**Stationary reception kiosk in the form of a robot**

**Who and why**
- We supply visitor-management integrators, who load their own software and sell the kiosk to offices, clinics and schools.
- Their customers want one friendly machine that greets visitors, screens their temperature, checks them in and shows notices.

**What it does**
- Finds a face up to 1.5 m away and reads skin temperature without contact. Turns a lamp red above 37.3 °C.
- Camera aim adjustable on site by at least 0.3 m up and down at that distance.
- Touch screen of at least 14 inch, and a notice screen of at least 24 inch.
- Reads contactless cards within 30 mm and codes at 100 to 150 mm. Hears speech at 3 m.
- Everything a visitor touches lies 0.9 to 1.4 m above the floor.

**Size and place**
- At most 500 wide, 700 deep and 1,600 mm high. At most 55 kg, for two people to carry.
- Toe room of at least 90 mm at the front. Nothing at floor level stands out beyond the body at front or sides.
- Dry indoor rooms, 10 to 35 °C. Screens and readers are wiped with disinfectant.

**Loads**
- A hand pushes or pulls with 60 N at 1.4 m height.
- A visitor leans on the touch screen with 150 N.
- Neither may damage it or tip it, standing free or fixed to the floor.

**Connections and service**
- 230 V, at most 150 W, by a standard C13 lead. RJ45 network. Mains safety to IEC 62368-1.
- Electronics serviced from behind, with the screens in place.

**Business**
- 1,000 a year.
- Factory cost at most €1,400; all tooling at most €150,000.

The designer's answer:

**What pushes it over**

Two loads shape the body. A 60 N hand at 1.4 m makes 84 N m about the floor. A 150 N lean on a sloping touch screen pushes backward and down. The toe room keeps me from moving the front feet far forward, so I settle the floor plate first: 440 wide and 604 deep, its front 91 behind the foremost edge of the sloping front. It stands out from under the column by 10 in front, 19 at each side and 103 at the back. Feet with 50 mm bases stand in its corners, 370 by 542 apart, and caps cover the threads of the back two.

A plate that ends inside the column, with its feet 342 by 430 apart, isn't enough. The kiosk would then weigh 42.5 to 47 kg, and the lower figure, 417 N, holds 417 × 0.192 = 80 N m forward, 417 × 0.196 = 82 sideways and 417 × 0.288 = 120 backward. That is just short of 84 forward and sideways, and a fall could injure someone. Ballast alone won't do either: even a third in hand, 112 N m, would take 112 / 0.192 = 583 N, or 59 kg, and break the 55 kg limit. So the plate is larger and also carries a little ballast, a steel plate of 290 × 130 × 8 near its front, which weighs 2.4 kg.

The pieces add up to 54 kg, or 530 N, an estimate still to be weighed. Leads and paint come on top, and the limit is only 1 kg away. If the first kiosk is lighter, thicker ballast makes up the difference; if it is over 55 kg, thinner ballast takes off up to 2.4 kg, but also up to 12 N m of the hold backward, so the tipping sums must then be redone. I estimate the centre of mass 81 in front of the floor plate's middle. The weight then holds 530 × 0.215 = 114 N m forward, 530 × 0.210 = 111 sideways and 530 × 0.377 = 200 backward, so against the 60 N hand the kiosk stands unbolted. The floor plate also has two holes for M10 anchors. Forward, even a 120 N pull leaves only (168 − 114) / 0.39 = 138 N for the two anchors together. The holes lie plumb under the rear door's opening, so a straight driver reaches them.

The floor plate is 8 mm steel. It weighs 16.5 kg where weight helps, and gives the M10 feet more than five turns of thread. When the kiosk is about to tip back, all its weight stands on the back edges of its feet, 222 behind the nearest screws, and bends the plate across their holes with 530 × 222 / 4,501 mm³ = 26 MPa.

**Two screens, two slopes**

One flat front is simplest, but no single angle suits both screens. At 42° from upright, a panel 1,100 long is 736 deep by itself, over the limit. At 12°, a touch screen centred 1,164 above the floor faces a standing visitor's chest. So I bend the front once. The lower slope leans 12° and carries a 27 inch portrait display. The upper leans 42° and carries a 15.6 inch touch screen, whose square line rises to 1.6 m at half a metre away. Card reader and code scanner sit behind a black strip just above the bend.

The front must pass the card reader's field, which speaks against sheet steel. An injection mould 440 by 1,100 would take much of the tooling budget, so I vacuum-form fascia and rear cover in ABS. The fascia starts at 8 mm and is skimmed to 6, which gives true seats for glass and bosses. The rear cover is 3 mm, and the aerials stick inside it.

Each 3 mm cover glass lies in a rebate on 1 mm foam tape, 5 mm in front of its display. A lean goes into the fascia and not the LCD; I expect the upper glass to bend about 0.7 mm, to be tested. The display modules have no tapped holes, so folded frames of 1.5 mm galvanised steel hold them by their rims.

**One skin for column and plinth**

A separate frame with panels would mean more parts and visible joints. I use one skin of 1.5 mm DC01, laser-cut, with four rolled corners and one seam at the back, mostly taken up by the door. Its sides lean in 2.5° and its back 9.5°. A 3 mm inner frame, bent at the same knee, closes its open front: tabs in six notches locate it, then it is stitch-welded. Laser, press brake and welding need no large tools at 1,000 a year.

No fixing shows on the fascia's front. Twelve M4 screws enter from behind, through the rear cover, into brass pillars on the fascia's bosses. Eight M6 screws hold the cover to the frame. All twenty pass through brass limiters, because clamped ABS would creep and loosen them. The loaded fascia weighs between 10 and 11 kg, so two hooks carry it while the screws go in.

**A head on a post, a camera aimed by hand**

The head could sit on the ABS cover, but then a hand on the camera would work the plastic. A steel tube carries it instead. Between the touch screen's frame and the cover there is 32.5 mm; a 28 × 2.5 tube leaves 2.5 in front and 2 behind. Above its foot it sees 60 N × 0.248 m = 14.9 N m, and 14,900 / 1,174 mm³ = 13 MPa. The head's four leads run inside it.

A motor for the camera's tilt would be idle after installation. A friction pivot will do: the pod weighs about 0.4 kg some 60 above its axis, so it needs at most 0.24 N m, and the nut is set to 0.5 to 1 N m. The travel of 15° each way moves the aim 0.40 m at 1.5 m. One side is sprung against a nylon washer; the other floats on a pin and takes up weld errors. The pod's window has open holes at the lenses, since acrylic would blind the thermal camera.

Head shells, face, eyes and pod are small enough to injection-mould. ABS serves for the shells, polycarbonate for face and lamps.

**Power, air and leads**

A fused and switched C14 inlet, low at the back, feeds a bought 12 V, 150 W supply. I count 6 A, so 72 W. An 80 mm fan on the door blows out through a duct over the upper louvres, and air enters below. At an estimated 30 m³/h the air warms by about 8 K. Column, supply and door each have an earth lead.

The main boards sit on a plate facing the door, and most leads that leave it are tied to two combs. The fascia's leads have loops that let it come 100 off its seat while still plugged in.

**Building and opening it**

The column is welded and coated first. Inlet, floor plate with ballast and supply, and door follow, then equipment plate, rear cover, and head on its post. The fascia is completed on the bench, plugged in, hung and screwed. For service the door unlocks, tips out 20° onto a strap, or lifts off its pins.

**Check against the brief**

- Size: met, 440 × 696 × 1,446 with the feet right in.
- Mass: not shown, 54 kg with the ballast but without leads and paint, estimated, with only 1 kg in hand. The first complete kiosk must be weighed, and its ballast thinned if it is too heavy.
- Toe room and floor outline: met as drawn, 91 mm against 90, and the floor plate is just as wide as the fascia. The tolerances of fascia, column and plate have yet to be added up, and the plate must be trimmed if they use up that margin.
- Screens: met, 15.6 and 27 inch.
- Touch heights: met; the reader strip starts at 1,017 and the touch picture ends at 1,235.
- Aim: met, 0.40 m each way.
- Face finding, temperature, red lamp, cards, codes and speech: to be tested. The coil lies 7.4 mm behind the strip's face, over steel cut open to its edge, and four microphones stand in line.
- 60 N at 1.4 m: tipping met by the sums, as the free-standing kiosk starts to tip at 111 / 1.4 = 79 N. The strength of pod, head and neck is to be tested.
- 150 N lean: tipping met by the sums, free-standing, if it is square to the glass: at the glass's top edge it makes 109 N m against 200. Not shown for a fully level one, which makes 150 × 1.252 = 188 N m. The estimated 200 exceeds that by only a sixteenth, and a kiosk a tenth lighter would tip, so weight and centre of mass must be measured before release. Strength of glass and fascia is to be tested.
- Power: met, 72 W of 150, which leaves 78 W for the supply's loss. C14 and RJ45 sockets: met.
- IEC 62368-1: to be tested.
- Room temperature: to be tested; at 35 °C I expect about 43 °C inside.
- Disinfectant: to be tested. Alcohol can craze the acrylic strip and scanner pane; if it does, they must change to glass. Tape seals the glasses and the strip, but speaker slots, microphone holes and louvres are open, so the kiosk must be wiped and never sprayed.
- Service from behind: partly missed. The supply and the boards on the equipment plate come out through the door. Card reader, scanner, speakers, voice board and microphones need the fascia off, and so does the bare equipment plate. Can the buyer live with that, or should these parts come out at the back too, which means redrawing cover, frame and door?
- Volume: the processes suit 1,000 a year.
- Cost and tooling: not costed; parts, work and moulds must be priced before release. Vacuum forming, folded sheet and a hand-set tilt serve them.

design.py (build123d, millimetres) builds the pieces and their assembly, and ends with product, the parts list, where each made piece names the folder of its shop programs. Its other words: bodies: what moves as one, the first standing still; joins: how the copies of a body hold; joints: a tree, each at 0 in the pose drawn; after: joints that move first; holds_by: the pair that keeps a setting, or hand, or load; stops: copies that meet at the end of a range; cables: drawn only; order: each copy with the way it comes from, and how far; show: about six seconds of the product at work; slings: cloth or cord fast to two bodies; yearly: how many are made in a year; spec: the ratings, loads, sizes and flows of such a product. Part 1 of 4:

FILE: design.py
"""Reception kiosk robot: thermal camera pod, head, two screens in a bent fascia, steel column."""
import functools
import math

from build123d import *


# Fascia. On it, x runs across, s along the slope from the knee, and depth back from the front face.
LOW_LEAN, UP_LEAN = 12, 42
KNEE_Y, KNEE_Z, KNEE_R = -200, 984, 80
FASCIA_W, FASCIA_LOW, FASCIA_UP, FASCIA_R = 440, 714, 386, 25
FASCIA_WALL, FASCIA_RIM, FASCIA_EDGE = 6, 10, 6
RIM_DRAFT, RIM_ROOT, RIM_FILLET = 18, 3.3, 1  # inside of the rim
GLASS_W, GLASS_R, GLASS_T, TAPE_T, GLASS_PLAY = 386, 8, 3, 1, 1
REBATE = GLASS_T + TAPE_T
DUST_SEAL_W, DUST_SEAL_T, DUST_GAP = 4, 3, 2  # soft foam between the fascia's back and an LCD's bezel, free and fitted
LEDGE_GAP = 3.5
DISPLAY_S, DISPLAY_GLASS, DISPLAY_ACTIVE = -364, 647, (336, 598)  # 27 inch, portrait
TOUCH_S, TOUCH_GLASS, TOUCH_ACTIVE, TOUCH_DROP = 242.5, 235, (344, 194), 2  # 15.6 inch, landscape
DISPLAY_BOX, TOUCH_BOX, SCREEN_T, SCREEN_EDGE = (368, 630), (364, 216), 11, 1.5  # the modules' pressed cases
TAIL_X, TAIL_Y, TAIL_W, TAIL_SLIT = -132, -111, 24, 3  # the touch sensor's flat tail, from the middle of its glass
STRIP_S, STRIP_H, STRIP_T, STRIP_R, STRIP_PLAY = 75, 62, 2, 10, 0.3
STRIP_SEAT = STRIP_T + TAPE_T
READER_X, SCAN_X, SCAN_WINDOW, SCAN_R = -120, 120, (28, 22), 1.5
SCAN_OPENING, PANE_PLAY = (22, 16), 0.2  # the fascia carries the scanner's pane all round
MIC_S, MIC_PITCH, MIC_PORT = 372, 35, 3
SLOT_X, SLOT_S, SLOT_L, SLOT_W = 56, -29, 72, 3

# Behind the fascia
FIX_X, TOUCH_ROWS, BRIDGE_S = 204, (325, 170), (100, 45)
DISPLAY_ROWS = (DISPLAY_S + 270, DISPLAY_S, DISPLAY_S - 270)
BOSS_D, BOSS_FOOT, BOSS_FOOT_T, INSERT_D, INSERT_L, SHORT_INSERT = 11, (26, 12), 2.5, 5, 8, 6
SHORT_FOOT = (20, 12)  # of a short boss, which stands between two microphones
BOSS_SEAT, BOSS_PLAY = 5, 0.1  # depth of the floors of the pockets that locate the bosses
SHEET, SHEET_R = 1.5, 1.5  # the thin steel and its bends
PLATE, PLATE_R = 3, 3  # the steel of frames and brackets, and its bends
MOUNT = FASCIA_WALL + DUST_GAP + SCREEN_T  # depth of the screens' backs, and of the bosses' tops
RIM_LAP, RIM_LIP, RIM_PLAY = 14, 9.5, 0.8  # a frame lies behind each module's rim, and its lips reach round it
RIM_TAB, RIM_EAR, RIM_RELIEF = (150, 176), 30, 3  # the lips at its corners, from and to; its ears on the bosses
RAIL_S, RAIL_L, RAIL_W, RAIL_LIP, HOOK_FIX = -124, 424, 36, 11, 138  # the rail that carries the hooks
CLINCH_STUD = (4, 10)  # thread, which is also its hole, and length
HOOK_X, HOOK_W, HOOK_T, HOOK_TIP, HOOK_PLAY, HOOK_NOTCH = 127, 28, 2, 18, 0.2, 8  # the fascia hangs on two hooks while it is screwed on
BRIDGE_SPAN, APRON_HALF, APRON_S = (-16, 114), 116, -42
READER_SIZE, READER_HOLES, SPACER_L = (80, 50), (70, 40), 8
SCANNER_SIZE, SCANNER_HOLES = (38, 28, 26), 52
SPEAKER_SIZE, SPEAKER_S, SPEAKER_HOLES, SEAL_T, SEAL_GAP = (84, 26, 20), -26, 96, 4, 2.8
BOARD_T = 1.6
MIC_BOARD, MIC_BOARD_S, MIC_FIX, MIC_FIX_S, MIC_MOUNT = (124, 25), 365.5, MIC_PITCH, 369, 14.5  # a screw midway in each pair of microphones presses all four boots alike
VOICE_SIZE, VOICE_HOLES, VOICE_STANDOFF = (60, 40), (52, 32), 6  # the microphones' processor

# Rear cover
COVER_DEPTH, COVER_WALL, COVER_DRAFT, COVER_EDGE, COVER_LAND = 56, 3, 3, 16, 5
COLLAR_DEPTH, COLLAR_DRAFT, COLLAR_EDGE, COLLAR_ROOT = 78, 4, 5, 6
COLLAR_END, COLLAR_LAND = -600, 30
RECESS_L, RECESS_R, RECESS_ROOT, RECESS_EDGE = 17, 8, 3, 6
LIMITER = {4: (4.8, 7), 6: (7, 12)}  # metal sleeves as long as the cover's wall take the pull of its screws: bore (ISO 273 coarse) and outside
LIMITER_HEAD = (12, 1.5)  # the M4 ones have a head, on which the pillar stands
WIDE_WASHER = {4: (4.3, 12, 1), 6: (6.4, 18, 1.6)}  # ISO 7093
COVER_WINDOWS = ((-490, -45), (45, 280))
BOLT_S, BOLT_IN = (-510, -230, 50, 210), 18

# Column, whose foot is the plinth, and door
PLINTH_W, PLINTH_FRONT, PLINTH_BACK, PLINTH_GAP, CORNER_R = 404, -246, 248, 10, 40  # sides and back lean in from there, at the height PLINTH_GAP
SIDE_LEAN, BACK_LEAN, SEAM_GAP = 2.5, 9.5, 1
FLOOR_Z, FLOOR_T, FLOOR_PLAY = 18, 8, 1  # the column ends just above the floor plate
FLOOR_SPAN = (-256, 348)  # front and back of the floor plate, which is as wide as the fascia, so that the kiosk stands unbolted
FEET_PITCH, FEET_Y = (370, 542), 46  # the feet fill its corners; the front ones' threads clear the column's
BALLAST, BALLAST_Y, BALLAST_FIX = (290, 130, 8), -167, 120
ANCHOR_X, ANCHOR_Y = 72, 140  # two holes for M10 floor anchors lie plumb under the door's opening, where a straight driver reaches them
WELD_NUT_AF, WELD_NUT_H, WELD_COLLAR, WELD_COLLAR_H = 14, 6.5, 10.5, 0.9  # DIN 929 M8: its d11 collar centres it in an H11 hole
BRACKET_L, BRACKET_LEG, FLOOR_BOLT_X, FLOOR_BOLT_Y = 300, 42, 175, 120
FRAME_SPAN, FRAME_TAIL, FRAME_LAND = (-530, -390, 238, 260), 158, 32
FRAME_WINDOWS = ((-485, -410), (-380, -90), (-62, 190))
TAB_S, TAB_W, TAB_PLAY = (-330, -80, 227), 14, 0.1  # tabs that locate what is welded
DOOR_W, DOOR_T, DOOR_PLAY, DOOR_LIP = 170, 1.2, 0.8, 17
DOOR_Z, DOOR_H, DOOR_TIP = 330, 812, 20
PIN_V, PIN_Z, PIN_D, PIN_L, PIN_SLOT = 14, -10, 5, 10, 5.4  # the door stands on two pins
BUFFER, BUFFER_GAP = (56, 7.5, 3), 2  # foam that the locked door squeezes
LOCK_V, LOUVRE_V, LOUVRE_X, LOUVRE_PITCH, LOUVRE = 783, 747, 36, 21, (52, 10, 4)
LOUVRE_ROWS = [LOUVRE_V - k * LOUVRE_PITCH for k in (*range(12), *range(21, 33))]
LEAD_IN, LEAD_IN_ANGLE = 7, 25  # the ramp on the strike's tongue
DUCT_V, DUCT_FLANGE, DUCT_STUD = (505, 757), 17, (70, 10)  # the fan's duct covers all the upper louvres
STAY_X, STAY_V, STAY_L, STAY_W, STAY_LOOP = -72, 440, 185, 12, 26  # the strap that holds the tipped door
CATCH_V, CATCH_BACK, CATCH_W, CATCH_NIB = 480, 22, 14, 6  # the hook that its loop hangs on
BUTTON_Y, BUTTON_Z = -22, 1012
PORT_X, PORT_V, EARTH_AT, DOOR_EARTH_V = -60, -220, (-115, -190), 180  # low at the back
SOCKET_CUT = (17, 21)  # snap-in RJ45 coupler
SUPPLY_Y, TRAY_SIZE, TRAY_FIX, TRAY_T = 40, (160, 130), (100, 114), 2

# Equipment plate and its boards
EQUIP_S, EQUIP_SIZE, EQUIP_FIX, EQUIP_LIP = -235, (236, 336), (95, 159), (12, 260)
STANDOFF_L = 10
MAIN_AT, MAIN_SIZE, MAIN_HOLES = (0, 75), (146, 102), (136, 92)  # 3.5 inch single-board computer
CONTROL_AT, CONTROL_SIZE, CONTROL_HOLES = (-38, -80), (110, 80), (100, 70)
DRIVER_AT, DRIVER_SIZE, DRIVER_HOLES = (85, -75), (32, 110), (0, 100)
COMB_FIX, COMB_BAR, COMB_PITCH, COMB_FINGERS, FINGER = (168, 280), 12, 14, 11, (5, 8)  # each lead is tied to a finger
LOOM_D, TIE_W, TIE_T = 3.2, 2.5, 1

# Neck
TUBE_D, TUBE_WALL, TUBE_DEPTH, TUBE_START = 28, 2.5, 37, 189
NECK_FOOT_S, NECK_FOOT, NECK_FOOT_HOLES = 227, (228, 66), (204, 36)
NECK_SET = 1.5  # wide holes in the foot and slots in the head's frame set the head into its collar
FLANGE_SIZE, FLANGE_HOLES, FLANGE_Z, FLANGE_T, CABLE_WAY = (78, 50), (62, 30), 4, 6, (23, 34)
NECK_PLAY, NECK_WALL, NECK_DRAFT, NECK_DEPTHS, NECK_FRONT = 1, 3, 0.5, (11, 72), 34

# Head. In it, x runs across, y up and z forward from the shells' parting.
HEAD_Y, HEAD_Z = 91, 1268
HEAD_OVAL = (129, 88, 76, 2.5, 3)  # half width, up, down, fullness above and below
HEAD_BACK, HEAD_WALL, DRAFT = 106, 3, 1.5
FACE_CROWN, FACE_R, FACE_T, FACE_TAPE, FACE_RIM, FACE_PROUD, FACE_Y = 21, 1200, 2, 0.05, 5, 1, 22
EYE_X, EYE_Y, EYE_D, PUPIL_D, EYE_FIX = 51, 39, 62, 47, 18
EYE_DEPTH, EYE_FLANGE, EYE_BOARD_D, LENS_WALL = 14, 68, 64, 1.8
EAR_AT, EAR_TURN, EAR_D, EAR_DEPTH, EAR_BOARD_D, EAR_FIX = (121, 24, -32), (22, 11), 32, 14, 36, 10
GRILLE_Y, GRILLE_ROWS, GRILLE_PITCH, GRILLE_SLOT = -20, 7, (27, 8.5), (22, 4)
HEAD_WELLS = [(side * x, y) for x, y in ((100, -3), (82, 58)) for side in (-1, 1)]
HEAD_BOSSES = [(side * x, y) for x, y in ((70, -26), (94, 30)) for side in (-1, 1)]
NECK_WINDOW = (84, -67, -7)  # width, bottom, top
FACE_SEAL_T, FACE_SEAL_PRESS = 6, 2.5  # the foam between face and fascia
HEAD_FRAME_Z, CHEEK_FOOT, CHEEK_TABS = FLANGE_Z - FLANGE_T, -22, (12, 42)  # the frame's face; its ribs' lower end and tabs
TAP_BOSS, TAP_PILOT, LAMP_PILOT, PIN_DRAFT = 6.2, 2.4, 1.9, 0.6  # for 2.9 and 2.2 tapping screws

# Pod. In it, z runs forward from the white rim.
POD_Y, POD_Z, POD_BACK, POD_WALL = 100, 1396, 44, 3
POD_OVAL, POD_WINDOW, POD_CROWN, POD_WINDOW_T = (75, 50, 30, 2.75, 3), (58, 37, 16, 2.75, 3), 7, 2
STALK_W, STALK_D, STALK_END, STALK_R = 48, 27, -52, 5
LENS_Y, LENS_PITCH, LENS_D = 5, 28, 12
PIVOT_Y, PIVOT_Z, PIVOT_HOLE, POD_TILT = -60, -13, 5.2, 15
EAR_HALF, STOP_R, CAMERA_Z = 19.5, 14, -20.5  # the bracket's ears, the stop's radius, the cameras' seat
FRICTION_WASHER, WAVE_T = (5.3, 15, 1.2), 0.5  # the left ear is sprung against its cheek; the right one floats on a pin, with as much air
AXLE_D, AXLE_L, AXLE_HEAD, AXLE_GRIP = 5, 12, (8, 1.6), 8  # that pin, and its length from head to groove
CLIP_GROOVE, CLIP_D, CLIP_T = 4, 9, 0.7  # DIN 6799
POD_WELLS = [(-59, 4), (59, 4)]
POD_SEAT, POD_RIB = -2, (1.2, 8)  # the back of the black front, and the section of the ribs that its rim rests on
POD_RIBS = [(x, y) for x in (-30, 30) for y in (-26, 45)]
POD_BOSSES = [(x, y) for x in (-45, 45) for y in (1, 18)]
CAMERA_FIX = [(LENS_PITCH - 7, LENS_Y), (LENS_PITCH + 7, LENS_Y), (-LENS_PITCH - 6, LENS_Y), (6, LENS_Y)]

CLINCH = {3: (4.2, 6.3, 1.5), 4: (5.4, 7.9, 2), 5: (6.4, 8.7, 2), 6: (8.7, 11, 4)}  # shank, body, height
CLEAR = {2: 2.4, 3: 3.4, 4: 4.5, 5: 5.5, 6: 6.6, 8: 9, 10: 11}  # ISO 273 medium
SIDES = (-1, 1)
ON = (Align.CENTER, Align.CENTER, Align.MIN)
UNDER = (Align.CENTER, Align.CENTER, Align.MAX)

# Cam lock
LOCK_D = 19  # barrel's thread
LOCK_FLAT = 16  # barrel across its two flats
LOCK_L = 16  # barrel length under the head
LOCK_HEAD = 23  # head diameter
LOCK_HEADH = 2.5  # head height
LOCK_PLUG = 13  # plug diameter
LOCK_AF = 22  # nut across flats
LOCK_NUT = 3  # nut thickness
LOCK_CAM = 35  # cam length from the plug's axis
LOCK_CAMW = 16  # cam width
LOCK_CAMT = 2  # cam thickness
LOCK_SCREW = 8  # cam screw's head, across flats
LOCK_KEYW = 7.5  # keyway's width
LOCK_KEYL = 16  # key blade length in the plug

# Lit push button
BUTTON_BARREL = 22  # barrel thread, major diameter
BUTTON_HEAD = 25  # head diameter
BUTTON_HEAD_H = 2.2  # head height
BUTTON_D = 17  # button diameter
BUTTON_RAISE = 0.3  # how far the button stands above the head
BUTTON_TRAVEL = 3  # button travel
BUTTON_THREAD_L = 16  # threaded length behind the panel's front
BUTTON_DEPTH = 30  # depth behind the panel's front, without the tabs
BUTTON_TABS = [[-5.5, 0], [0, 0], [5.5, 0], [0, -5.5], [0, 5.5]]  # tabs' places, x and y
BUTTON_TAB_L = 7  # tab length
BUTTON_NUT = 25  # nut across flats
BUTTON_RING = 19.4  # diameter of the light ring

# Mains inlet
INLET_W = 31  # overall width
INLET_H = 51.5  # overall height
INLET_T = 3  # flange thickness
INLET_CUT_W = 27.5  # cut-out width
INLET_CUT_H = 47.5  # cut-out height
INLET_CUT_R = 2  # largest corner radius of the cut-out
INLET_PINS_Y = -13.5  # middle of the inlet from the middle of the cut-out
INLET_FUSE_Y = 0.3  # middle of the fuse drawer
INLET_SWITCH_Y = 14  # middle of the switch
INLET_TILT = 9  # the rocker's tilt to either side
INLET_BEHIND = 24  # depth of the body behind the panel's outside
INLET_TAB = 4.8  # tab width, 0.8 thick
INLET_TAB_L = 8  # tab length

# Power supply
SUPPLY_L = 159  # length
SUPPLY_W = 97  # width
SUPPLY_H = 30  # height
SUPPLY_HOLES = [(-58.5, -38.5), (-58.5, 38.5), (58.5, -38.5), (58.5, 38.5)]  # threaded holes in the base, x and y
SUPPLY_THREAD = 3  # their thread
SUPPLY_SCREW_IN = 2  # how deep a screw may enter the base
SUPPLY_ENDS = 7  # screw terminals
SUPPLY_PITCH = 9.5  # terminals, centre to centre
SUPPLY_STEP = 17  # length of the terminals' end
SUPPLY_VENTS = [16, 10]  # ventilation holes along and across
SUPPLY_VENT_X = -8.5  # middle of the ventilation holes

# Fan
FAN_S = 80  # side of the square frame
FAN_T = 25  # depth of the frame
FAN_P = 71.5  # pitch of the four screw holes
FAN_HOLE = 4.3  # screw hole
FAN_FL = 4  # thickness of each of the two flanges
FAN_BORE = 76.4  # air duct's inner diameter
FAN_HUB = 35  # rotor hub's diameter
FAN_BLADES = 7  # blades
FAN_ARMS = 4  # struts that hold the motor
FAN_ARM = 3  # depth of the struts
FAN_WIRE = 1.4  # lead's outer diameter

# Levelling foot. A flat spanner turns it from outside, between its base and the floor plate, and the nylon patch on its thread keeps it set
FOOT_M = 10  # thread diameter, M
FOOT_PITCH = 1.5  # thread pitch
FOOT_STUD = 30  # length of thread above the hexagon
FOOT_D = 50  # base diameter
FOOT_H = FLOOR_Z  # height from the floor to the hexagon's top, which seats on the floor plate when the foot is right in
FOOT_RIM = 3  # height of the base, with its rubber pad
FOOT_PAD = 1  # the pad's thickness
FOOT_AF = 17  # hexagon on the base, across flats
FOOT_CAP = (25, 1.2)  # depth and wall of the caps on the back feet's threads, which stand behind the column

# Hexagon standoff
PILLAR_M = 4  # both threads, major diameter
PILLAR_PITCH = 0.7  # thread pitch
PILLAR_L = 25  # length of the hexagon, the height that it gives
COMB_PILLAR_L = 30  # the same, of those with two female ends
PILLAR_STUD = 8  # stud length
PILLAR_AF = 7  # width across flats
PILLAR_DEPTH = 8  # female thread depth
PILLAR_TAPPED = 10  # the same, of those with two female ends

# Ring terminal
LUG_HOLE = 4.3  # hole in the ring
LUG_B = 8  # ring's outer diameter
LUG_T = 0.75  # ring thickness
LUG_F = 7  # from the stud's axis to the sleeve
LUG_H = 10  # sleeve length
LUG_BARREL = 3.3  # barrel's outer diameter; its bore is BARREL - 2 T
LUG_BARRELL = 4.8  # barrel length
LUG_SLEEVE = 4.3  # sleeve diameter before crimping

# Weld stud
EARTH_M = 4  # thread, major diameter
EARTH_PITCH = 0.7  # thread pitch
EARTH_L = 16  # length from the sheet, flange included
STUD_L = 10  # the same, of the short ones
EARTH_FLANGE = 5.5  # flange diameter
EARTH_H = 1  # flange thickness

MIC_D, MIC_H = 9.7, 6.7  # electret capsule

# Sockets on the bought boards: x, y, length
SOCKET_H = 6
LOOM_SOCKETS = {"scanner": 9, "voice": 9, "right speaker": 7, "thermal": 9, "face": 9, "left speaker": 7, "reader": 9, "touch usb": 9, "touch video": 14}
MAIN_SOCKETS = {**{name: (k * COMB_PITCH, 44, length) for k, (name, length) in enumerate(LOOM_SOCKETS.items(), -4)}, "left aerial": (58, 26, 4), "right aerial": (-58, 26, 4),
                "power": (-55, -44, 10), "serial": (-35, -44, 10), "network": (COMB_PITCH, -42, 16), "video": (42, -44, 22), "dimmer": (59, -44, 7)}
DRIVER_SOCKETS = {"dimmer": (0, 38, 8), "lamp": (0, 18, 10), "power": (0, -38, 10)}
DISPLAY_SOCKETS = {"video": (-56, -86, 22), "lamp": (-84, -86, 10)}  # they face the door, through the frame's lowest window
TOUCH_SOCKETS = {"touch video": (-104, -60, 14), "touch usb": (-84, -60, 9)}
TAIL_SOCKET = (TAIL_X, -60, TAIL_W + 2)
VOICE_SOCKETS = {"microphones": (0, 14, 14), "usb": (-16, 4, 9)}
SCREEN_BOX = 8  # the driver's case on a screen's back
# Sockets on the control board: x, y
CONTROL_SOCKETS = {"supply": (-25, -30), "driver": (30, -30), "main": (-10, 30), "serial": (10, 30), "button": (-32, 30), "fan": (29, 30), "left lamps": (46, 14), "right lamps": (46, -4)}
EYE_SOCKETS, EAR_SOCKET, MIC_SOCKET = ((0, -7), (0, 7)), (0, 0), (35, -6)


def sin(degrees):
    return math.sin(math.radians(degrees))


def cos(degrees):
    return math.cos(math.radians(degrees))


def tan(degrees):
    return math.tan(math.radians(degrees))


def half_width(z):
    """Of the column's skin at that height."""
    return PLINTH_W / 2 - (z - PLINTH_GAP) * tan(SIDE_LEAN)


def back_y(z):
    return PLINTH_BACK - (z - PLINTH_GAP) * tan(BACK_LEAN)


def corners(size):
    return sorted({(x * size[0] / 2, y * size[1] / 2) for x in SIDES for y in SIDES})


# The frames that pieces are drawn in. Bent pieces are drawn in MID; TO_LOW and TO_UP lead to their two slopes.
HALF_BEND = (UP_LEAN - LOW_LEAN) / 2
MID = Location((0, KNEE_Y, KNEE_Z), (90 - LOW_LEAN - HALF_BEND, 0, 0))
TO_LOW, TO_UP = Rot(HALF_BEND, 0, 0), Rot(-HALF_BEND, 0, 0)
FLIP = Rot(0, 180, 0)
BACK = Plane((0, back_y(DOOR_Z), DOOR_Z), (-1, 0, 0), (0, cos(BACK_LEAN), sin(BACK_LEAN))).location
SIDE = Plane((half_width(BUTTON_Z), BUTTON_Y, BUTTON_Z), (0, 1, 0), (cos(SIDE_LEAN), 0, sin(SIDE_LEAN))).location
HEAD = Location((0, HEAD_Y, HEAD_Z), (90, 0, 0))
POD = Location((0, POD_Y, POD_Z), (90, 0, 0))
HEAD_IN_MID = MID.inverse() * HEAD
PIVOT = POD * Pos(0, PIVOT_Y, PIVOT_Z)
PIVOT_IN_HEAD = (HEAD.inverse() * PIVOT).position


def bent(x, s, depth):
    """A place on the fascia's lower or upper slope, in MID, facing forward."""
    return (TO_LOW if s < 0 else TO_UP) * Pos(x, s, -depth)


def slope(x, s, depth):
    return MID * bent(x, s, depth)


def seam_half(s, depth=COLLAR_DEPTH):
    """Half the column's width where the collar meets it."""
    return half_width(slope(0, s, depth).position.Z)


UP_AXIS = Axis(slope(0, TUBE_START, TUBE_DEPTH).position, (0, sin(UP_LEAN), cos(UP_LEAN)))
TUBE_L = (HEAD_Y - FLANGE_Z - UP_AXIS.position.Y) / sin(UP_LEAN)
FLANGE_Y = UP_AXIS.position.Z + TUBE_L * cos(UP_LEAN) - HEAD_Z
FIXINGS = [(side * FIX_X, s) for s in (*TOUCH_ROWS, BRIDGE_S[0], *DISPLAY_ROWS) for side in SIDES]
BRIDGE_FIX = [(side * FIX_X, BRIDGE_S[1]) for side in SIDES]
MIC_FIXINGS = [(side * MIC_FIX, MIC_FIX_S) for side in SIDES]
BOSSES = FIXINGS + BRIDGE_FIX
BOLTS = [(side * round((FRAME_TAIL if s < FRAME_SPAN[1] else seam_half(s)) - BOLT_IN), s) for s in BOLT_S for side in SIDES]
MIC_X = [(k - 1.5) * MIC_PITCH for k in range(4)]


def kneed(flat, radius=KNEE_R):
    """A flat solid, bent at the knee about an axis that lies radius behind the front face."""
    tangent = radius * tan(HALF_BEND)
    low = flat.split(Plane.XZ.offset(tangent), Keep.TOP)
    up = flat.split(Plane.XZ.offset(-tangent), Keep.BOTTOM)
    axis = Axis((0, 0, -radius / cos(HALF_BEND)), (-1, 0, 0))
    knee = [Solid.revolve(TO_LOW * face, 2 * HALF_BEND, axis) for face in low.faces().group_by(Axis.Y)[-1]]
    return (TO_LOW * low).fuse(*knee, TO_UP * up).clean()


def folded(points, t=SHEET, r=SHEET_R):
    """The section of a folded sheet: one face follows the points, the metal lies to their left."""
    line = [Vector(*p) for p in points]
    ways = [(b - a).normalized() for a, b in zip(line, line[1:])]
    lefts = [Vector(-w.Y, w.X) for w in (ways[0], *ways, ways[-1])]
    other = [p + (a + b) * (t / (1 + a.dot(b))) for p, a, b in zip(line, lefts, lefts[1:])]
    face = Face(Wire.make_polygon(line + other[::-1]))
    for k in range(1, len(line) - 1):
        left_turn = ways[k - 1].cross(ways[k]).Z > 0
        for corner, radius in ((line[k], r + t * left_turn), (other[k], r + t * (not left_turn))):
            face = face.fillet_2d(radius, [face.vertices().sort_by_distance(corner)[0]])
    return face


def oval(shape, inset=0.0, z=0.0, size=1.0):
    """A full oval outline (half width, up, down, fullness above and below), set in, scaled and laid at z."""
    points, steps, lower = [], [0.0], shape[2] / shape[1]
    for k in range(40):
        steps.append(steps[-1] + (1 if 10 <= k < 30 else round(lower + (1 - lower) * abs(cos(9 * k + 4.5)), 1)))
        c, s = sin(9 * k), -cos(9 * k)
        high, power = (shape[1], shape[3]) if s > 0 else (shape[2], shape[4])
        reach = (abs(c) ** power + abs(s) ** power) ** (-1 / power)
        points.append(Vector((shape[0] - inset) * reach * c * size, (high - inset) * reach * s * size, z))
    line = Edge.make_spline(points, periodic=True, parameters=steps)
    return Wire([line.trim(0, 0.5), line.trim(0.5, 1)])


def drum(shape, *rows):
    """A straight loft through ovals (inset, z)."""
    return Solid.make_loft([oval(shape, inset, z) for inset, z in rows], ruled=True)


def bowl(shape, depth, fullness, inset=0.0):
    """A bowl from its oval rim at z = 0 back to depth. Set in, it is the room inside, and runs past the rim."""
    rows, deep = [], depth - inset
    for turn in (0, 10, 20, 30, 40, 50, 60, 70, 78, 86):
        reach = (cos(turn) ** fullness + sin(turn) ** fullness) ** (-1 / fullness)
        z = deep * reach * sin(turn)
        size = reach * cos(turn) * (1 - z * tan(DRAFT) / shape[2])
        rows.append(oval(shape, inset, -z + (0.2 if inset and not turn else 0), size))
    return Solid.make_loft(rows)


# ---------------------------------------------------------------- column

@functools.cache
def column_skin():
    top = 1200
    with BuildPart() as skin:
        with BuildSketch(Plane.YZ):
            Polygon((PLINTH_FRONT, 0), (back_y(0), 0), (back_y(top), top), (PLINTH_FRONT, top), align=None)
        extrude(amount=PLINTH_W, both=True)
        with BuildSketch(Plane.XZ):
            Polygon((-half_width(0), 0), (half_width(0), 0), (half_width(top), top), (-half_width(top), top), align=None)
        extrude(amount=PLINTH_W, both=True, mode=Mode.INTERSECT)
        fillet(skin.edges().filter_by(lambda e: e.length > top - 1), CORNER_R)
    return skin.part


def wrapped(solid):
    """Sheet steel on the inside of those faces of the solid that belong to the column's skin."""
    skin = column_skin().shell()
    faces = [f for f in solid.faces() if skin.distance_to(f.position_at(0.5, 0.5)) < 0.001]
    return Solid.thicken(Shell(faces), -SHEET)


def make_column():
    with BuildPart() as form:
        add(column_skin())
        split(bisect_by=Plane.XY.offset(FLOOR_Z + FLOOR_T + FLOOR_PLAY), keep=Keep.TOP)
        for s in SIDES:
            split(bisect_by=Plane(slope(0, s, COLLAR_DEPTH + SEAM_GAP)), keep=Keep.BOTTOM)
        for s in TAB_S:  # notches that seat the inner frame's tabs
            with BuildSketch(Plane(slope(0, s, COLLAR_DEPTH + PLATE))):
                Rectangle(PLINTH_W, TAB_W + 2 * TAB_PLAY)
            extrude(amount=PLATE, taper=-HALF_BEND, mode=Mode.SUBTRACT)
    with BuildPart() as column:
        add(wrapped(form.part))
        with BuildSketch(Plane(BACK)):
            RectangleRounded(DOOR_W, DOOR_H, 4, align=(Align.CENTER, Align.MIN))
            with Locations((PORT_X, PORT_V)):
                RectangleRounded(INLET_CUT_W, INLET_CUT_H, 1)  # IEC 60320 C14 inlet
            with Locations((-PORT_X, PORT_V)):
                Rectangle(*SOCKET_CUT)
        extrude(amount=4, both=True, mode=Mode.SUBTRACT)
        with BuildSketch(Plane(SIDE)):
            Circle(BUTTON_BARREL / 2 + 0.25)
        extrude(amount=4, both=True, mode=Mode.SUBTRACT)
    return column.part


FEET = [(x, FEET_Y + y) for x, y in corners(FEET_PITCH)]
BALLAST_HOLES = [(side * BALLAST_FIX, BALLAST_Y) for side in SIDES]
TRAY_HOLES = [(y, SUPPLY_Y + x) for x, y in corners(TRAY_FIX)]


def make_floor_plate():
    front, back = FLOOR_SPAN
    with BuildPart() as plate:
        with BuildSketch():
            with Locations((0, (front + back) / 2)):
                RectangleRounded(FASCIA_W, back - front, CORNER_R - 4)
            with Locations(*corners((2 * FLOOR_BOLT_X, 2 * FLOOR_BOLT_Y))):
                Circle(CLEAR[8] / 2, mode=Mode.SUBTRACT)
            with Locations(*FEET):
                Circle(FOOT_M / 2, mode=Mode.SUBTRACT)  # tapped M10
            with Locations(*[(side * ANCHOR_X, ANCHOR_Y) for side in SIDES]):
                Circle(CLEAR[10] / 2, mode=Mode.SUBTRACT)
            with Locations(*TRAY_HOLES):
                Circle(2, mode=Mode.SUBTRACT)  # tapped M4
            with Locations(*BALLAST_HOLES):
                Circle(4, mode=Mode.SUBTRACT)  # tapped M8
            with Locations(*[(y, SUPPLY_Y + x) for x, y in SUPPLY_HOLES]):
                Circle(CLEAR[8] / 2, mode=Mode.SUBTRACT)  # room for the heads of the supply's screws
        extrude(amount=FLOOR_T)
    return plate.part


def make_ballast():  # near the front, where it also holds against a lean on the touch screen
    with BuildPart() as ballast:
        with BuildSketch():
            RectangleRounded(*BALLAST[:2], 5)
            with GridLocations(2 * BALLAST_FIX, 0, 2, 1):
                Circle(CLEAR[8] / 2, mode=Mode.SUBTRACT)
        extrude(amount=BALLAST[2])
    return ballast.part


def make_supply_tray():  # the supply comes out on it through the door
    with BuildPart() as tray_plate:
        with BuildSketch():
            RectangleRounded(*TRAY_SIZE, 5)
            with Locations(*SUPPLY_HOLES):
                Circle(CLEAR[3] / 2, mode=Mode.SUBTRACT)
            with GridLocations(*TRAY_FIX, 2, 2):
                Circle(CLEAR[4] / 2, mode=Mode.SUBTRACT)
        extrude(amount=TRAY_T)
    return tray_plate.part


BRACKET_HOLES = [(FLOOR_BOLT_X, side * FLOOR_BOLT_Y) for side in SIDES]


def make_floor_bracket():
    heel = half_width(FLOOR_Z + FLOOR_T) - SHEET / cos(SIDE_LEAN)
    with BuildPart() as bracket:
        with BuildSketch(Plane.XZ):
            add(folded([(heel - BRACKET_LEG, 0), (heel, 0), (heel - BRACKET_LEG * sin(SIDE_LEAN), BRACKET_LEG * cos(SIDE_LEAN))], PLATE, PLATE_R))
        extrude(amount=BRACKET_L / 2, both=True)
        with Locations(*[(x, y, PLATE) for x, y in BRACKET_HOLES]):
            Hole(WELD_COLLAR / 2)
    return bracket.part


def tapering(s0, s1, land, radius, steps=()):
    """An outline on the fascia's slopes that keeps land inside the column's sides."""
    right = [(seam_half(abs(s) if steps and s in steps else s) - land, s) for s in (s0, *steps, s1)]
    face = Face(Wire.make_polygon(right + [(-x, s) for x, s in right[::-1]]))
    return face.fillet_2d(radius, [v for v in face.vertices() if min(abs(v.Y - s0), abs(v.Y - s1)) < 0.001])


def make_inner_frame():
    radius = COLLAR_DEPTH + PLATE + PLATE_R
    knee = radius * tan(HALF_BEND)
    tail, low, high, top = FRAME_SPAN
    edge = [(seam_half(abs(s) if abs(s) == knee else s, COLLAR_DEPTH + SEAM_GAP) - SHEET - 0.04, s) for s in (low, -knee, knee, high)]  # the column's sides are clamped to it, and stitch-welded 30 in every 80
    right, notch_w = [(FRAME_TAIL, tail), *edge, (edge[-1][0] - 12, top)], HOOK_T + 4 * HOOK_PLAY
    with BuildPart() as flat:
        with BuildSketch(Plane.XY.offset(-COLLAR_DEPTH)):
            Polygon(*right, *[(-x, s) for x, s in right[::-1]], align=None)
            for s in TAB_S:
                with Locations((0, s)):
                    Rectangle(2 * seam_half(s + TAB_W / 2), TAB_W)
            for s0, s1 in FRAME_WINDOWS:
                add(tapering(s0, s1, FRAME_LAND, 12, (-knee, knee) if s0 < 0 < s1 else ()), mode=Mode.SUBTRACT)
            for side in SIDES:  # lugs with a notch and its lead-in for the fascia's hooks
                with Locations((side * HOOK_X, RAIL_S - HOOK_W / 2 - HOOK_PLAY)):
                    with Locations((side * 4, 0)):
                        RectangleRounded(20, 2 * HOOK_NOTCH, 2)
                    Rectangle(notch_w, HOOK_NOTCH, align=(Align.CENTER, Align.MIN), mode=Mode.SUBTRACT)
                    with Locations((0, HOOK_NOTCH)):
                        Trapezoid(notch_w + 5, 4, 58, rotation=180, align=(Align.CENTER, Align.MIN), mode=Mode.SUBTRACT)
            with Locations(*BOLTS):
                Circle(CLINCH[6][0] / 2, mode=Mode.SUBTRACT)
            with Locations(*[(x, NECK_FOOT_S + y) for x, y in corners(NECK_FOOT_HOLES)]):
                Circle(CLINCH[5][0] / 2, mode=Mode.SUBTRACT)
            with Locations(*[(x * EQUIP_FIX[0], EQUIP_S + y * EQUIP_FIX[1]) for x in SIDES for y in SIDES]):
                Circle(CLINCH[4][0] / 2, mode=Mode.SUBTRACT)
        extrude(amount=-PLATE)
    with BuildPart() as frame:
        add(kneed(flat.part, radius))
    return frame.part


# The door and what holds it are drawn in BACK: y up from the opening's lower edge, z outward.
CAM_GRIP = LOCK_L + 0.2
STRIKE_Z, STRIKE_V = SHEET - CAM_GRIP, DOOR_H - 9
HINGE_X = DOOR_W / 2 - DOOR_PLAY + 0.5  # the inner faces of the bracket's ears


def make_hinge_bracket():
    outer, web, back = HINGE_X + SHEET, (-40, -2), PIN_Z - 6
    with BuildPart() as bracket:
        with BuildSketch(Plane.XZ.offset(-web[1])):
            add(folded([(outer, back), (outer, -SHEET), (-outer, -SHEET), (-outer, back)]))
        extrude(amount=web[1] - web[0])
        for x in (HINGE_X, -outer):
            with BuildSketch(Plane.YZ.offset(x)) as ear:
                Polygon((web[1], back), (PIN_V + 6, back), (PIN_V + 6, PIN_Z + 5), (web[1], PIN_Z + 5), align=None)
                fillet(ear.vertices().group_by(Axis.X)[-1], 4)
                with Locations((PIN_V, PIN_Z)):
                    Circle(PIN_D / 2 + 0.05, mode=Mode.SUBTRACT)
            extrude(amount=SHEET)
    return bracket.part


def make_strike():  # an angle that stiffens the head of the door's opening, with a tongue whose ramp the cam rides up
    angle = [(DOOR_H + 13, -SHEET), (DOOR_H + 1, -SHEET)]
    tongue = [(DOOR_H + 1, STRIKE_Z), (STRIKE_V, STRIKE_Z), (STRIKE_V - LEAD_IN * cos(LEAD_IN_ANGLE), STRIKE_Z + LEAD_IN * sin(LEAD_IN_ANGLE))]
    with BuildPart() as strike:
        for rest, half in (([(DOOR_H + 1, STRIKE_Z + 2 * SHEET)], DOOR_W / 2 + 20), (tongue, 30)):
            with BuildSketch(Plane.YZ):
                add(folded(angle + rest))
            extrude(amount=half, both=True)
    return strike.part


def make_door_buffer():
    with BuildPart() as buffer:
        with BuildSketch():
            RectangleRounded(*BUFFER[:2], 1.5, align=(Align.CENTER, Align.MIN))
        extrude(amount=BUFFER[2])
    return buffer.part


FAN_V = sum(DUCT_V) / 2
DUCT_FIX = [(side * DUCT_STUD[0], v) for v in (DUCT_V[0] - DUCT_STUD[1], DUCT_V[1] + DUCT_STUD[1]) for side in SIDES]


def make_fan_duct():  # the door's lips close its sides
    (low, high), half, web = DUCT_V, DOOR_W / 2 - DOOR_PLAY - DOOR_T - 0.3, SHEET - DOOR_LIP
    with BuildPart() as duct:
        with BuildSketch(Plane.YZ):
            add(folded([(high + DUCT_FLANGE, -DOOR_T), (high, -DOOR_T), (high, web), (low, web), (low, -DOOR_T), (low - DUCT_FLANGE, -DOOR_T)]))
        extrude(amount=half, both=True)
        with BuildSketch(Plane.XY.offset(-DOOR_T)):
            with Locations(*[(side * half, FAN_V) for side in SIDES]):
                Rectangle(2 * SHEET, DOOR_H)  # clear of the door's bends
            with Locations((0, LOCK_V)):
                Circle(LOCK_AF / 2 + 5)
            with Locations(*DUCT_FIX):
                Circle(CLEAR[6] / 2)  # over the studs' flanges
        extrude(amount=-SHEET - SHEET_R - 1, mode=Mode.SUBTRACT)
        with BuildSketch(Plane.XY.offset(web)):
            with Locations((0, FAN_V)):
                Circle(FAN_BORE / 2)
                with GridLocations(FAN_P, FAN_P, 2, 2):
                    Circle(CLINCH[4][0] / 2)
        extrude(amount=-SHEET, mode=Mode.SUBTRACT)
    return duct.part


def make_stay_hook():  # it reaches from beside the opening behind the door's lip
    root, nib = -DOOR_W / 2 - 2, STAY_X + STAY_W / 2 + 3
    with BuildPart() as hook:
        with BuildSketch(Plane.XZ):
            add(folded([(nib + CATCH_NIB, -CATCH_BACK), (root, -CATCH_BACK), (root, -SHEET), (root - 24, -SHEET)], PLATE, PLATE_R))
        extrude(amount=CATCH_W / 2, both=True)
        with BuildSketch(Plane.XY.offset(-CATCH_BACK)) as tip:
            with Locations((nib, 0)):
                Rectangle(CATCH_NIB, CATCH_W / 2 + CATCH_NIB, align=Align.MIN)
            fillet(tip.vertices().group_by(Axis.Y)[-1], 2)
        extrude(amount=-PLATE)
    return hook.part


def louvre():
    length, width, height = LOUVRE
    with BuildPart() as hood:
        with BuildSketch(Plane.YZ):
            Polygon((-width / 2, 0), (width / 2, 0), (-width / 2, height), align=None)
        extrude(amount=length / 2, both=True)
        with BuildSketch(Plane.XZ):
            Trapezoid(length, height, 45, align=(Align.CENTER, Align.MIN))
        extrude(amount=width, both=True, mode=Mode.INTERSECT)
    return hood.part


def make_door():
    half, top, relief = DOOR_W / 2 - DOOR_PLAY, DOOR_H - DOOR_PLAY, 3 * DOOR_T
    hoods = [(side * LOUVRE_X, v) for side in SIDES for v in LOUVRE_ROWS]
    with BuildPart() as door:
        with BuildSketch(Plane.XZ.offset(-DOOR_PLAY - relief)):
            add(folded([(half, -DOOR_LIP), (half, 0), (-half, 0), (-half, -DOOR_LIP)], DOOR_T, DOOR_T))
        extrude(amount=DOOR_PLAY + 2 * relief - top)
        with BuildSketch(Plane.YZ):
            add(folded([(top, STRIKE_Z + BUFFER_GAP), (top, 0), (DOOR_PLAY, 0), (DOOR_PLAY, -7)], DOOR_T, DOOR_T))
        extrude(amount=half - relief, both=True)
        with BuildSketch(Plane.YZ):  # slots for the pins, open downward
            with Locations((PIN_V + PIN_D / 2, PIN_Z)):
                SlotOverall(4 * PIN_D, PIN_SLOT, align=(Align.MAX, Align.CENTER))
        extrude(amount=half, both=True, mode=Mode.SUBTRACT)
        with BuildSketch():
            with Locations((0, LOCK_V)):
                Circle(LOCK_D / 2 + 0.25)
                Rectangle(LOCK_FLAT + 0.5, 2 * LOCK_D, mode=Mode.INTERSECT)
        extrude(amount=-DOOR_T, mode=Mode.SUBTRACT)
        with Locations(*hoods):
            add(louvre())
        with Locations(*[(x, v, -DOOR_T) for x, v in hoods]):
            add(louvre(), mode=Mode.SUBTRACT)
    return door.part


BOARD_HOLES = [(at[0] + x, at[1] + y) for at, holes in ((MAIN_AT, MAIN_HOLES), (CONTROL_AT, CONTROL_HOLES), (DRIVER_AT, DRIVER_HOLES)) for x, y in corners(holes)]


def make_equipment_plate():
    half = EQUIP_SIZE[0] / 2
    with BuildPart() as plate:
        with BuildSketch():
            RectangleRounded(EQUIP_SIZE[0] - 8 * SHEET, EQUIP_SIZE[1], 5)
        extrude(amount=-SHEET)
        with BuildSketch(Plane.XZ):
            add(folded([(-half, EQUIP_LIP[0]), (-half, -SHEET), (half, -SHEET), (half, EQUIP_LIP[0])]))
        extrude(amount=EQUIP_LIP[1] / 2, both=True)
        with BuildSketch():
            with Locations(*BOARD_HOLES):
                Circle(CLINCH[3][0] / 2)
            with Locations(*corners((2 * EQUIP_FIX[0], 2 * EQUIP_FIX[1])), *corners(COMB_FIX)):
                Circle(CLEAR[4] / 2)
        extrude(amount=-SHEET, mode=Mode.SUBTRACT)
    return plate.part


def make_cable_comb():
    with BuildPart() as comb:
        with BuildSketch() as outline:
            Rectangle(COMB_FIX[0] + COMB_BAR, COMB_BAR)
            with Locations((0, COMB_BAR / 2)), GridLocations(COMB_PITCH, 0, COMB_FINGERS, 1):
                Rectangle(*FINGER, align=(Align.CENTER, Align.MIN))
                with Locations((0, FINGER[1])):
                    Rectangle(FINGER[0] + 4, 3, align=(Align.CENTER, Align.MIN))  # keeps the tie on
            fillet(outline.vertices(), 0.8)
            with GridLocations(COMB_FIX[0], 0, 2, 1):
                Circle(CLEAR[4] / 2, mode=Mode.SUBTRACT)
        extrude(amount=SHEET)
    return comb.part


# ---------------------------------------------------------------- fascia and rear cover

def flat_tray(inset, start, end, draft=0, edge=0):
    """The fascia's outline, unbent and set in, from one depth to another, with the far edge rounded."""
    with BuildPart() as flat:
        with BuildSketch(Plane.XY.offset(-start)):
            with Locations((0, (FASCIA_UP - FASCIA_LOW) / 2)):
                RectangleRounded(FASCIA_W - 2 * inset, FASCIA_UP + FASCIA_LOW - 2 * inset, FASCIA_R - inset)
        extrude(amount=start - end, taper=draft)
        if edge:
            fillet(flat.faces().sort_by(Axis.Z)[-1 if end < start else 0].edges(), edge)
    return flat.part


def tray(*sizes):
    return kneed(flat_tray(*sizes))


def fascia_room():
    return tray(RIM_ROOT, FASCIA_RIM + 1, FASCIA_WALL, RIM_DRAFT, RIM_FILLET)


# Rebates, openings and pockets of the fascia: x, s, width, height, corner radius
REBATES = [(0, s, GLASS_W + 2 * GLASS_PLAY, h + 2 * GLASS_PLAY, GLASS_R + GLASS_PLAY) for s, h in ((DISPLAY_S, DISPLAY_GLASS), (TOUCH_S, TOUCH_GLASS))]
STRIP_POCKET = (0, STRIP_S, GLASS_W + 2 * STRIP_PLAY, STRIP_H + 2 * STRIP_PLAY, STRIP_R + STRIP_PLAY)
OPENINGS = [*[(0, s, width + 2 * LEDGE_GAP, height + 2 * LEDGE_GAP, 4) for s, (width, height) in ((DISPLAY_S, DISPLAY_ACTIVE), (TOUCH_S - TOUCH_DROP, TOUCH_ACTIVE))],
            (SCAN_X, STRIP_S, *SCAN_OPENING, 4), (TAIL_X, TOUCH_S + TAIL_Y, TAIL_W + 6, TAIL_SLIT + 1, 1.5)]
BOSS_POCKET, SHORT_POCKET = ([size + 2 * BOSS_PLAY for size in foot] for foot in (BOSS_FOOT, SHORT_FOOT))


def make_fascia():
    with BuildPart() as fascia:
        add(tray(0, FASCIA_RIM, 0, 0, FASCIA_EDGE))
        add(fascia_room(), mode=Mode.SUBTRACT)
        for cuts, depth in ((REBATES, REBATE), ([STRIP_POCKET], STRIP_SEAT), (OPENINGS, FASCIA_WALL + 1)):
            for x, s, width, height, radius in cuts:
                with BuildSketch(Plane(bent(x, s, 0))):
                    RectangleRounded(width, height, radius)
                extrude(amount=-depth, mode=Mode.SUBTRACT)
        for places, pocket, turn in ((BOSSES, BOSS_POCKET, 90), (MIC_FIXINGS, SHORT_POCKET, 0)):  # each boss is cemented into a pocket
            with BuildSketch(*[Plane(bent(x, s, BOSS_SEAT)) for x, s in places]):
                SlotOverall(*pocket, rotation=turn)
            extrude(amount=BOSS_SEAT - FASCIA_WALL, mode=Mode.SUBTRACT)
        with BuildSketch(*[Plane(bent(side * SLOT_X, SLOT_S, 0)) for side in SIDES]):
            SlotOverall(SLOT_L, SLOT_W)
        extrude(amount=-FASCIA_WALL - 1, mode=Mode.SUBTRACT)
        with BuildSketch(*[Plane(bent(x, MIC_S, 0)) for x in MIC_X]):
            Circle(MIC_PORT / 2)
        extrude(amount=-FASCIA_WALL - 1, mode=Mode.SUBTRACT)
    return fascia.part


def seat(inset=0.0):
    """The outline of the cover's collar, unbent, which follows the column's sides."""
    knee = KNEE_R * tan(HALF_BEND)
    right = [(seam_half(COLLAR_END), COLLAR_END + inset), (seam_half(knee), -knee - 12), (seam_half(knee), knee + 12), (seam_half(FASCIA_UP), FASCIA_UP)]
    face = Face(Wire.make_polygon([(x - inset, s) for x, s in right] + [(inset - x, s) for x, s in right[::-1]]))
    face = face.fillet_2d(CORNER_R - inset, face.vertices().group_by(Axis.Y)[0])
    return face.fillet_2d(400, [v for v in face.vertices() if abs(v.Y) < 2 * knee])


def collar(inset):
    """The raised seat on the rear cover, whose sides and back carry on those of the column."""
    back = Plane((MID * TO_UP).inverse() * BACK).offset(-inset)
    with BuildPart() as raised:
        with BuildSketch(Plane.XY.offset(inset - COLLAR_DEPTH)):
            add(seat(inset))
        extrude(amount=COLLAR_DEPTH - COVER_DEPTH + 8, dir=(0, 0, 1))
        draft(raised.faces().filter_by(Plane.XY, reverse=True), Plane.XY.offset(inset - COLLAR_DEPTH), -COLLAR_DRAFT)
        split(bisect_by=back, keep=Keep.BOTTOM)
        fillet(raised.faces().sort_by(Axis.Y)[-1].edges().filter_by(lambda e: abs(e.center().X) > 1), CORNER_R - inset)
        fillet(raised.faces().sort_by(Axis.Z)[0].edges(), COLLAR_EDGE - inset)
    return raised.part


def recess(inset):
    """A screw's recess in the cover's right edge, open to the side."""
    grow = inset * tan(22.5)
    with BuildPart() as pocket:
        with BuildSketch(Plane.XY.offset(inset)):
            with Locations((-RECESS_R - grow, 0)):
                RectangleRounded(40, RECESS_L + 2 * grow, RECESS_R + grow, align=(Align.MIN, Align.CENTER))
        extrude(amount=-12, taper=-45)
        fillet(pocket.faces().sort_by(Axis.Z)[-1].edges(), RECESS_ROOT + inset)
    return pocket.part


RECESS_DEPTH = MOUNT + SHEET + PILLAR_L + LIMITER_HEAD[1] + COVER_WALL


def cover_body(inset):
    """The rear cover as a solid; set in by its wall, the room inside."""
    start, back = FASCIA_RIM - 1 if inset else FASCIA_RIM + COVER_LAND, COVER_DEPTH - inset
    with BuildPart() as flat:
        add(flat_tray(inset - (FASCIA_RIM + COVER_LAND - start) * tan(COVER_DRAFT), start, back, COVER_DRAFT, COVER_EDGE - inset))
        add(collar(inset))
        fillet(flat.faces().filter_by(Plane.XY).sort_by(Axis.Z)[1].inner_wires()[0].edges(), COLLAR_ROOT + inset)
        if not inset:
            add(flat_tray(0, FASCIA_RIM, start))
        with Locations(*[Location((x, s, -RECESS_DEPTH), (0, 0, 180 * (x < 0))) for x, s in FIXINGS]):
            add(recess(inset), mode=Mode.SUBTRACT)
        fillet(flat.edges(Select.NEW), RECESS_EDGE - inset)
    return kneed(flat.part)


def notch():
    """The outline of the head's notch in the rear cover, in the head's frame."""
    return oval(HEAD_OVAL, -NECK_PLAY - NECK_WALL - 0.1, NECK_FRONT + 5)

def make_rear_cover():
    with BuildPart() as cover:
        add(cover_body(0))
        add(cover_body(COVER_WALL), mode=Mode.SUBTRACT)
        for s0, s1 in COVER_WINDOWS:
            with BuildSketch(Plane((TO_LOW if s0 < 0 else TO_UP) * Pos(0, 0, -COLLAR_DEPTH))):
                add(tapering(s0, s1, COLLAR_LAND, 30 if s0 > 0 else 10))
            extrude(amount=COVER_WALL + 1, mode=Mode.SUBTRACT)
        for places, depth, hole in ((BOLTS, COLLAR_DEPTH, LIMITER[6][1]), (FIXINGS, RECESS_DEPTH, LIMITER[4][1])):
            with BuildSketch(*[Plane(bent(x, s, depth)) for x, s in places]):
                Circle(hole / 2)
            extrude(amount=COVER_WALL + 0.5, mode=Mode.SUBTRACT)
        add(HEAD_IN_MID * Solid.extrude(Face(notch()), (0, 0, -80)), mode=Mode.SUBTRACT)
    return cover.part


def bonded_boss(foot, high, insert):
    with BuildPart() as boss:
        with BuildSketch():
            SlotOverall(*foot, rotation=90)
        extrude(amount=BOSS_FOOT_T, taper=DRAFT)
        with BuildSketch():
            Circle(BOSS_D / 2)
        extrude(amount=high, taper=DRAFT)
        with Locations((0, 0, high)):
            Hole(INSERT_D / 2, insert)  # moulded round an M4 insert
            Hole(2, high - BOSS_FOOT_T)
    return boss.part


def make_boss():
    return bonded_boss(BOSS_FOOT, MOUNT - BOSS_SEAT, INSERT_L)


def make_short_boss():
    return bonded_boss(SHORT_FOOT, MIC_MOUNT - BOSS_SEAT, SHORT_INSERT)


def make_reader_strip():
    with BuildPart() as strip:
        with BuildSketch():
            RectangleRounded(GLASS_W, STRIP_H, STRIP_R)
            with Locations((SCAN_X, 0)):
                RectangleRounded(*SCAN_WINDOW, SCAN_R, mode=Mode.SUBTRACT)
        extrude(amount=STRIP_T)
    return strip.part


def make_scanner_pane():  # flush in the strip's window
    with BuildPart() as pane:
        with BuildSketch():
            RectangleRounded(*[size - 2 * PANE_PLAY for size in SCAN_WINDOW], SCAN_R - PANE_PLAY)
        extrude(amount=STRIP_T)
    return pane.part


def make_strip_gasket():  # one sheet of closed-cell tape holds strip and pane, and seals the seam between them
    with BuildPart() as tape:
        with BuildSketch():
            RectangleRounded(GLASS_W, STRIP_H, STRIP_R)
            with Locations((SCAN_X, 0)):
                RectangleRounded(*[size - 2 for size in SCAN_OPENING], 2, mode=Mode.SUBTRACT)
        extrude(amount=TAPE_T)
    return tape.part


def gasket(glass, active, drop=0, slits=()):
    """The black tape that holds a glass and frames its picture."""
    beyond = GLASS_PLAY - STRIP_PLAY
    with BuildPart() as tape:
        with BuildSketch():
            RectangleRounded(GLASS_W + 2 * beyond, glass + 2 * beyond, GLASS_R + beyond)
            with Locations((0, -drop)):
                RectangleRounded(active[0] + 2, active[1] + 2, 1, mode=Mode.SUBTRACT)
            for place in slits:
                with Locations(place):
                    SlotOverall(TAIL_W + TAIL_SLIT, TAIL_SLIT, mode=Mode.SUBTRACT)
        extrude(amount=TAPE_T)
    return tape.part


def make_display_gasket():
    return gasket(DISPLAY_GLASS, DISPLAY_ACTIVE)


def make_touch_gasket():
    return gasket(TOUCH_GLASS, TOUCH_ACTIVE, TOUCH_DROP, [(TAIL_X, TAIL_Y)])


def dust_seal(box):  # the rim of a module's bezel squeezes it by a third against the fascia, so that it doesn't push on the glass
    with BuildPart() as seal:
        with BuildSketch():
            RectangleRounded(*[size - 2 for size in box], 2)
            RectangleRounded(*[size - 2 - 2 * DUST_SEAL_W for size in box], 1, mode=Mode.SUBTRACT)
        extrude(amount=DUST_SEAL_T)
    return seal.part


def make_display_seal():
    return dust_seal(DISPLAY_BOX)


def make_touch_seal():
    return dust_seal(TOUCH_BOX)


def make_speaker_seal():
    with BuildPart() as seal:
        with BuildSketch():
            RectangleRounded(SLOT_L + 10, SLOT_W + 11, 3)
            SlotOverall(SLOT_L + 2, SLOT_W + 2, mode=Mode.SUBTRACT)
        extrude(amount=SEAL_T)
    return seal.part


def rim_frame(box, middle, rows, studs=()):
    """Holds a module by its rim, against the dust seal; z = 0 is the module's back. The module stands on the two lowest lips."""
    half, low, high, relief = (box[0] + RIM_PLAY) / 2, -box[1] / 2, box[1] / 2 + RIM_PLAY, SHEET_R + 1
    ears = [s - middle for s in rows]
    stops = sorted(ears + [s - middle for s in studs])
    lips = [(a + RIM_EAR / 2 + RIM_RELIEF, b - RIM_EAR / 2 - RIM_RELIEF) for a, b in zip(stops, stops[1:]) if b - a > 2 * RIM_EAR]
    with BuildPart() as frame:
        with BuildSketch() as outline:
            with Locations((0, (low + high) / 2)):
                Rectangle(2 * (half - relief), high - low - 2 * relief)
            with Locations(*[(0, y) for y in stops]):
                Rectangle(RAIL_L, RIM_EAR)
            fillet(outline.vertices().filter_by(lambda v: abs(v.X) > half), 3)
            fillet(outline.vertices().filter_by(lambda v: abs(v.X) < half), 1)
        extrude(amount=-SHEET)
        for y0, y1 in lips:
            with BuildSketch(Plane.XZ.offset(-y1)):
                add(folded([(-half - SHEET, RIM_LIP), (-half - SHEET, -SHEET), (half + SHEET, -SHEET), (half + SHEET, RIM_LIP)]))
            extrude(amount=y1 - y0)
        for x in (RIM_TAB[0], -RIM_TAB[1]):
            with BuildSketch(Plane.YZ.offset(x)):
                add(folded([(low - SHEET, RIM_LIP), (low - SHEET, -SHEET), (high + SHEET, -SHEET), (high + SHEET, RIM_LIP)]))
            extrude(amount=RIM_TAB[1] - RIM_TAB[0])
        with BuildSketch():
            RectangleRounded(*[size - 2 * RIM_LAP for size in box], 10)
            with Locations(*[(side * FIX_X, y) for side in SIDES for y in ears]):
                Circle(CLEAR[4] / 2)
            for s in studs:
                with Locations(*[(side * FIX_X, s - middle) for side in SIDES]):
                    Circle(CLINCH_STUD[0] / 2)
        extrude(amount=-SHEET, mode=Mode.SUBTRACT)
    return frame.part


def make_display_frame():
    return rim_frame(DISPLAY_BOX, DISPLAY_S, DISPLAY_ROWS, [RAIL_S])


def make_touch_frame():
    return rim_frame(TOUCH_BOX, TOUCH_S, TOUCH_ROWS)


def make_display_rail():  # it spans the display's frame, clear of the module's back
    half = RAIL_W / 2
    with BuildPart() as rail:
        with BuildSketch(Plane.YZ):
            add(folded([(-half, RAIL_LIP), (-half, 0), (half, 0), (half, RAIL_LIP)]))
        extrude(amount=RAIL_L / 2, both=True)
        for x, hole in ((FIX_X, CLEAR[4]), (HOOK_FIX, CLINCH_STUD[0])):
            with Locations(*[(side * x, 0, SHEET) for side in SIDES]):
                Hole(hole / 2)
    return rail.part


def make_fascia_hook():  # its flared tip slides down the frame's notch and draws the fascia home
    leg, neck = HOOK_FIX - HOOK_X + HOOK_T / 2, COLLAR_DEPTH + PLATE - MOUNT - 2 * SHEET
    right = [(HOOK_W / 2, 0), (HOOK_W / 2, neck), (HOOK_W / 2 + HOOK_TIP * tan(HALF_BEND), neck + HOOK_TIP)]
    with BuildPart() as hook:
        with BuildSketch(Plane.XZ):
            add(folded([(-leg, 0), (leg, 0), (leg, neck + HOOK_TIP)], HOOK_T, HOOK_T))
        extrude(amount=HOOK_W, both=True)
        with BuildSketch(Plane.YZ) as outline:
            Polygon(*right, *[(-y, z) for y, z in right[::-1]], align=None)
            fillet(outline.vertices().group_by(Axis.Y)[-1], 3)
        extrude(amount=leg, both=True, mode=Mode.INTERSECT)
        with Locations((0, 0, HOOK_T)):
            Hole(CLEAR[4] / 2)
    return hook.part


READER_FIX = [(READER_X + x, STRIP_S + y) for x, y in corners(READER_HOLES)]
SCANNER_FIX = [(SCAN_X + side * SCANNER_HOLES / 2, STRIP_S) for side in SIDES]
SPEAKER_FIX = [(a * SLOT_X + b * SPEAKER_HOLES / 2, SPEAKER_S) for a in SIDES for b in SIDES]
VOICE_FIX = [(x, STRIP_S + y) for x, y in corners(VOICE_HOLES)]


def make_reader_bridge():  # its fold at the knee stiffens it from end to end
    low, high = BRIDGE_SPAN
    with BuildPart() as flat:
        with BuildSketch(Plane.XY.offset(-MOUNT)) as outline:
            with Locations((0, (low + high) / 2)):
                Rectangle(RAIL_L, high - low)
            with Locations((0, (low + APRON_S) / 2)):
                Rectangle(2 * APRON_HALF, low - APRON_S)
            with Locations(*[(side * SLOT_X, SPEAKER_S - 5) for side in SIDES]):
                Rectangle(SPEAKER_SIZE[0] + 1, SPEAKER_SIZE[1] + 11, mode=Mode.SUBTRACT)
            with Locations((READER_X, STRIP_S - READER_SIZE[1] / 2 - 2)):  # open to the edge, so that no ring of steel shorts the reader's coil
                Rectangle(READER_HOLES[0] - 12, high - low, align=(Align.CENTER, Align.MIN), mode=Mode.SUBTRACT)
            fillet(outline.vertices(), 2)
            with Locations((SCAN_X, STRIP_S)):
                RectangleRounded(SCANNER_SIZE[0] + 1, SCANNER_SIZE[1] + 1, 1, mode=Mode.SUBTRACT)
            with Locations(*[(side * FIX_X, s) for side in SIDES for s in BRIDGE_S]):
                Circle(CLEAR[4] / 2, mode=Mode.SUBTRACT)
            with Locations(*READER_FIX, *SCANNER_FIX, *SPEAKER_FIX, *VOICE_FIX):
                Circle(CLINCH[3][0] / 2, mode=Mode.SUBTRACT)
        extrude(amount=-SHEET)
    with BuildPart() as bridge:
        add(kneed(flat.part, MOUNT + SHEET + SHEET_R))
    return bridge.part


def make_mic_boot():
    high, bore = MIC_MOUNT - FASCIA_WALL + 0.5, MIC_D / 2 - 0.3  # pressed against the fascia, and stretched over the capsule
    with BuildPart() as boot:
        with BuildSketch(Plane.XZ):
            Polygon((bore, 0), (6.2, 0), (6, high), (2, high), (2.1, MIC_H), (bore, MIC_H), align=None)
        revolve(axis=Axis.Z)
    return boot.part


# ---------------------------------------------------------------- neck

def make_neck_tube():
    with BuildPart() as tube:
        with BuildSketch():
            Circle(TUBE_D / 2)
            Circle(TUBE_D / 2 - TUBE_WALL, mode=Mode.SUBTRACT)
        extrude(amount=TUBE_L + TUBE_D)
        split(bisect_by=Plane((0, 0, TUBE_L), z_dir=(0, cos(UP_LEAN), sin(UP_LEAN))), keep=Keep.BOTTOM)
    return tube.part


def make_neck_foot():  # a beam that carries the tube out to the sides of the inner frame
    half, high = NECK_FOOT[1] / 2, COLLAR_DEPTH - TUBE_DEPTH
    with BuildPart() as foot:
        with BuildSketch(Plane.YZ):
            add(folded([(-half, high - 4), (-half, 0), (half, 0), (half, high - 4)], PLATE, PLATE_R))
        extrude(amount=NECK_FOOT[0] / 2, both=True)
        with BuildSketch(Plane.XZ):
            with Locations((0, high)):
                Circle(TUBE_D / 2 + 0.05)
            for side in SIDES:
                Polygon(*[(side * x, z) for x, z in ((28, high - 4), (NECK_FOOT[0] / 2, 18), (NECK_FOOT[0] / 2, high - 4))][::side], align=None)
        extrude(amount=half, both=True, mode=Mode.SUBTRACT)
        with BuildSketch():
            with GridLocations(*NECK_FOOT_HOLES, 2, 2):
                Circle(2.5 + NECK_SET)
        extrude(amount=PLATE, mode=Mode.SUBTRACT)
    return foot.part
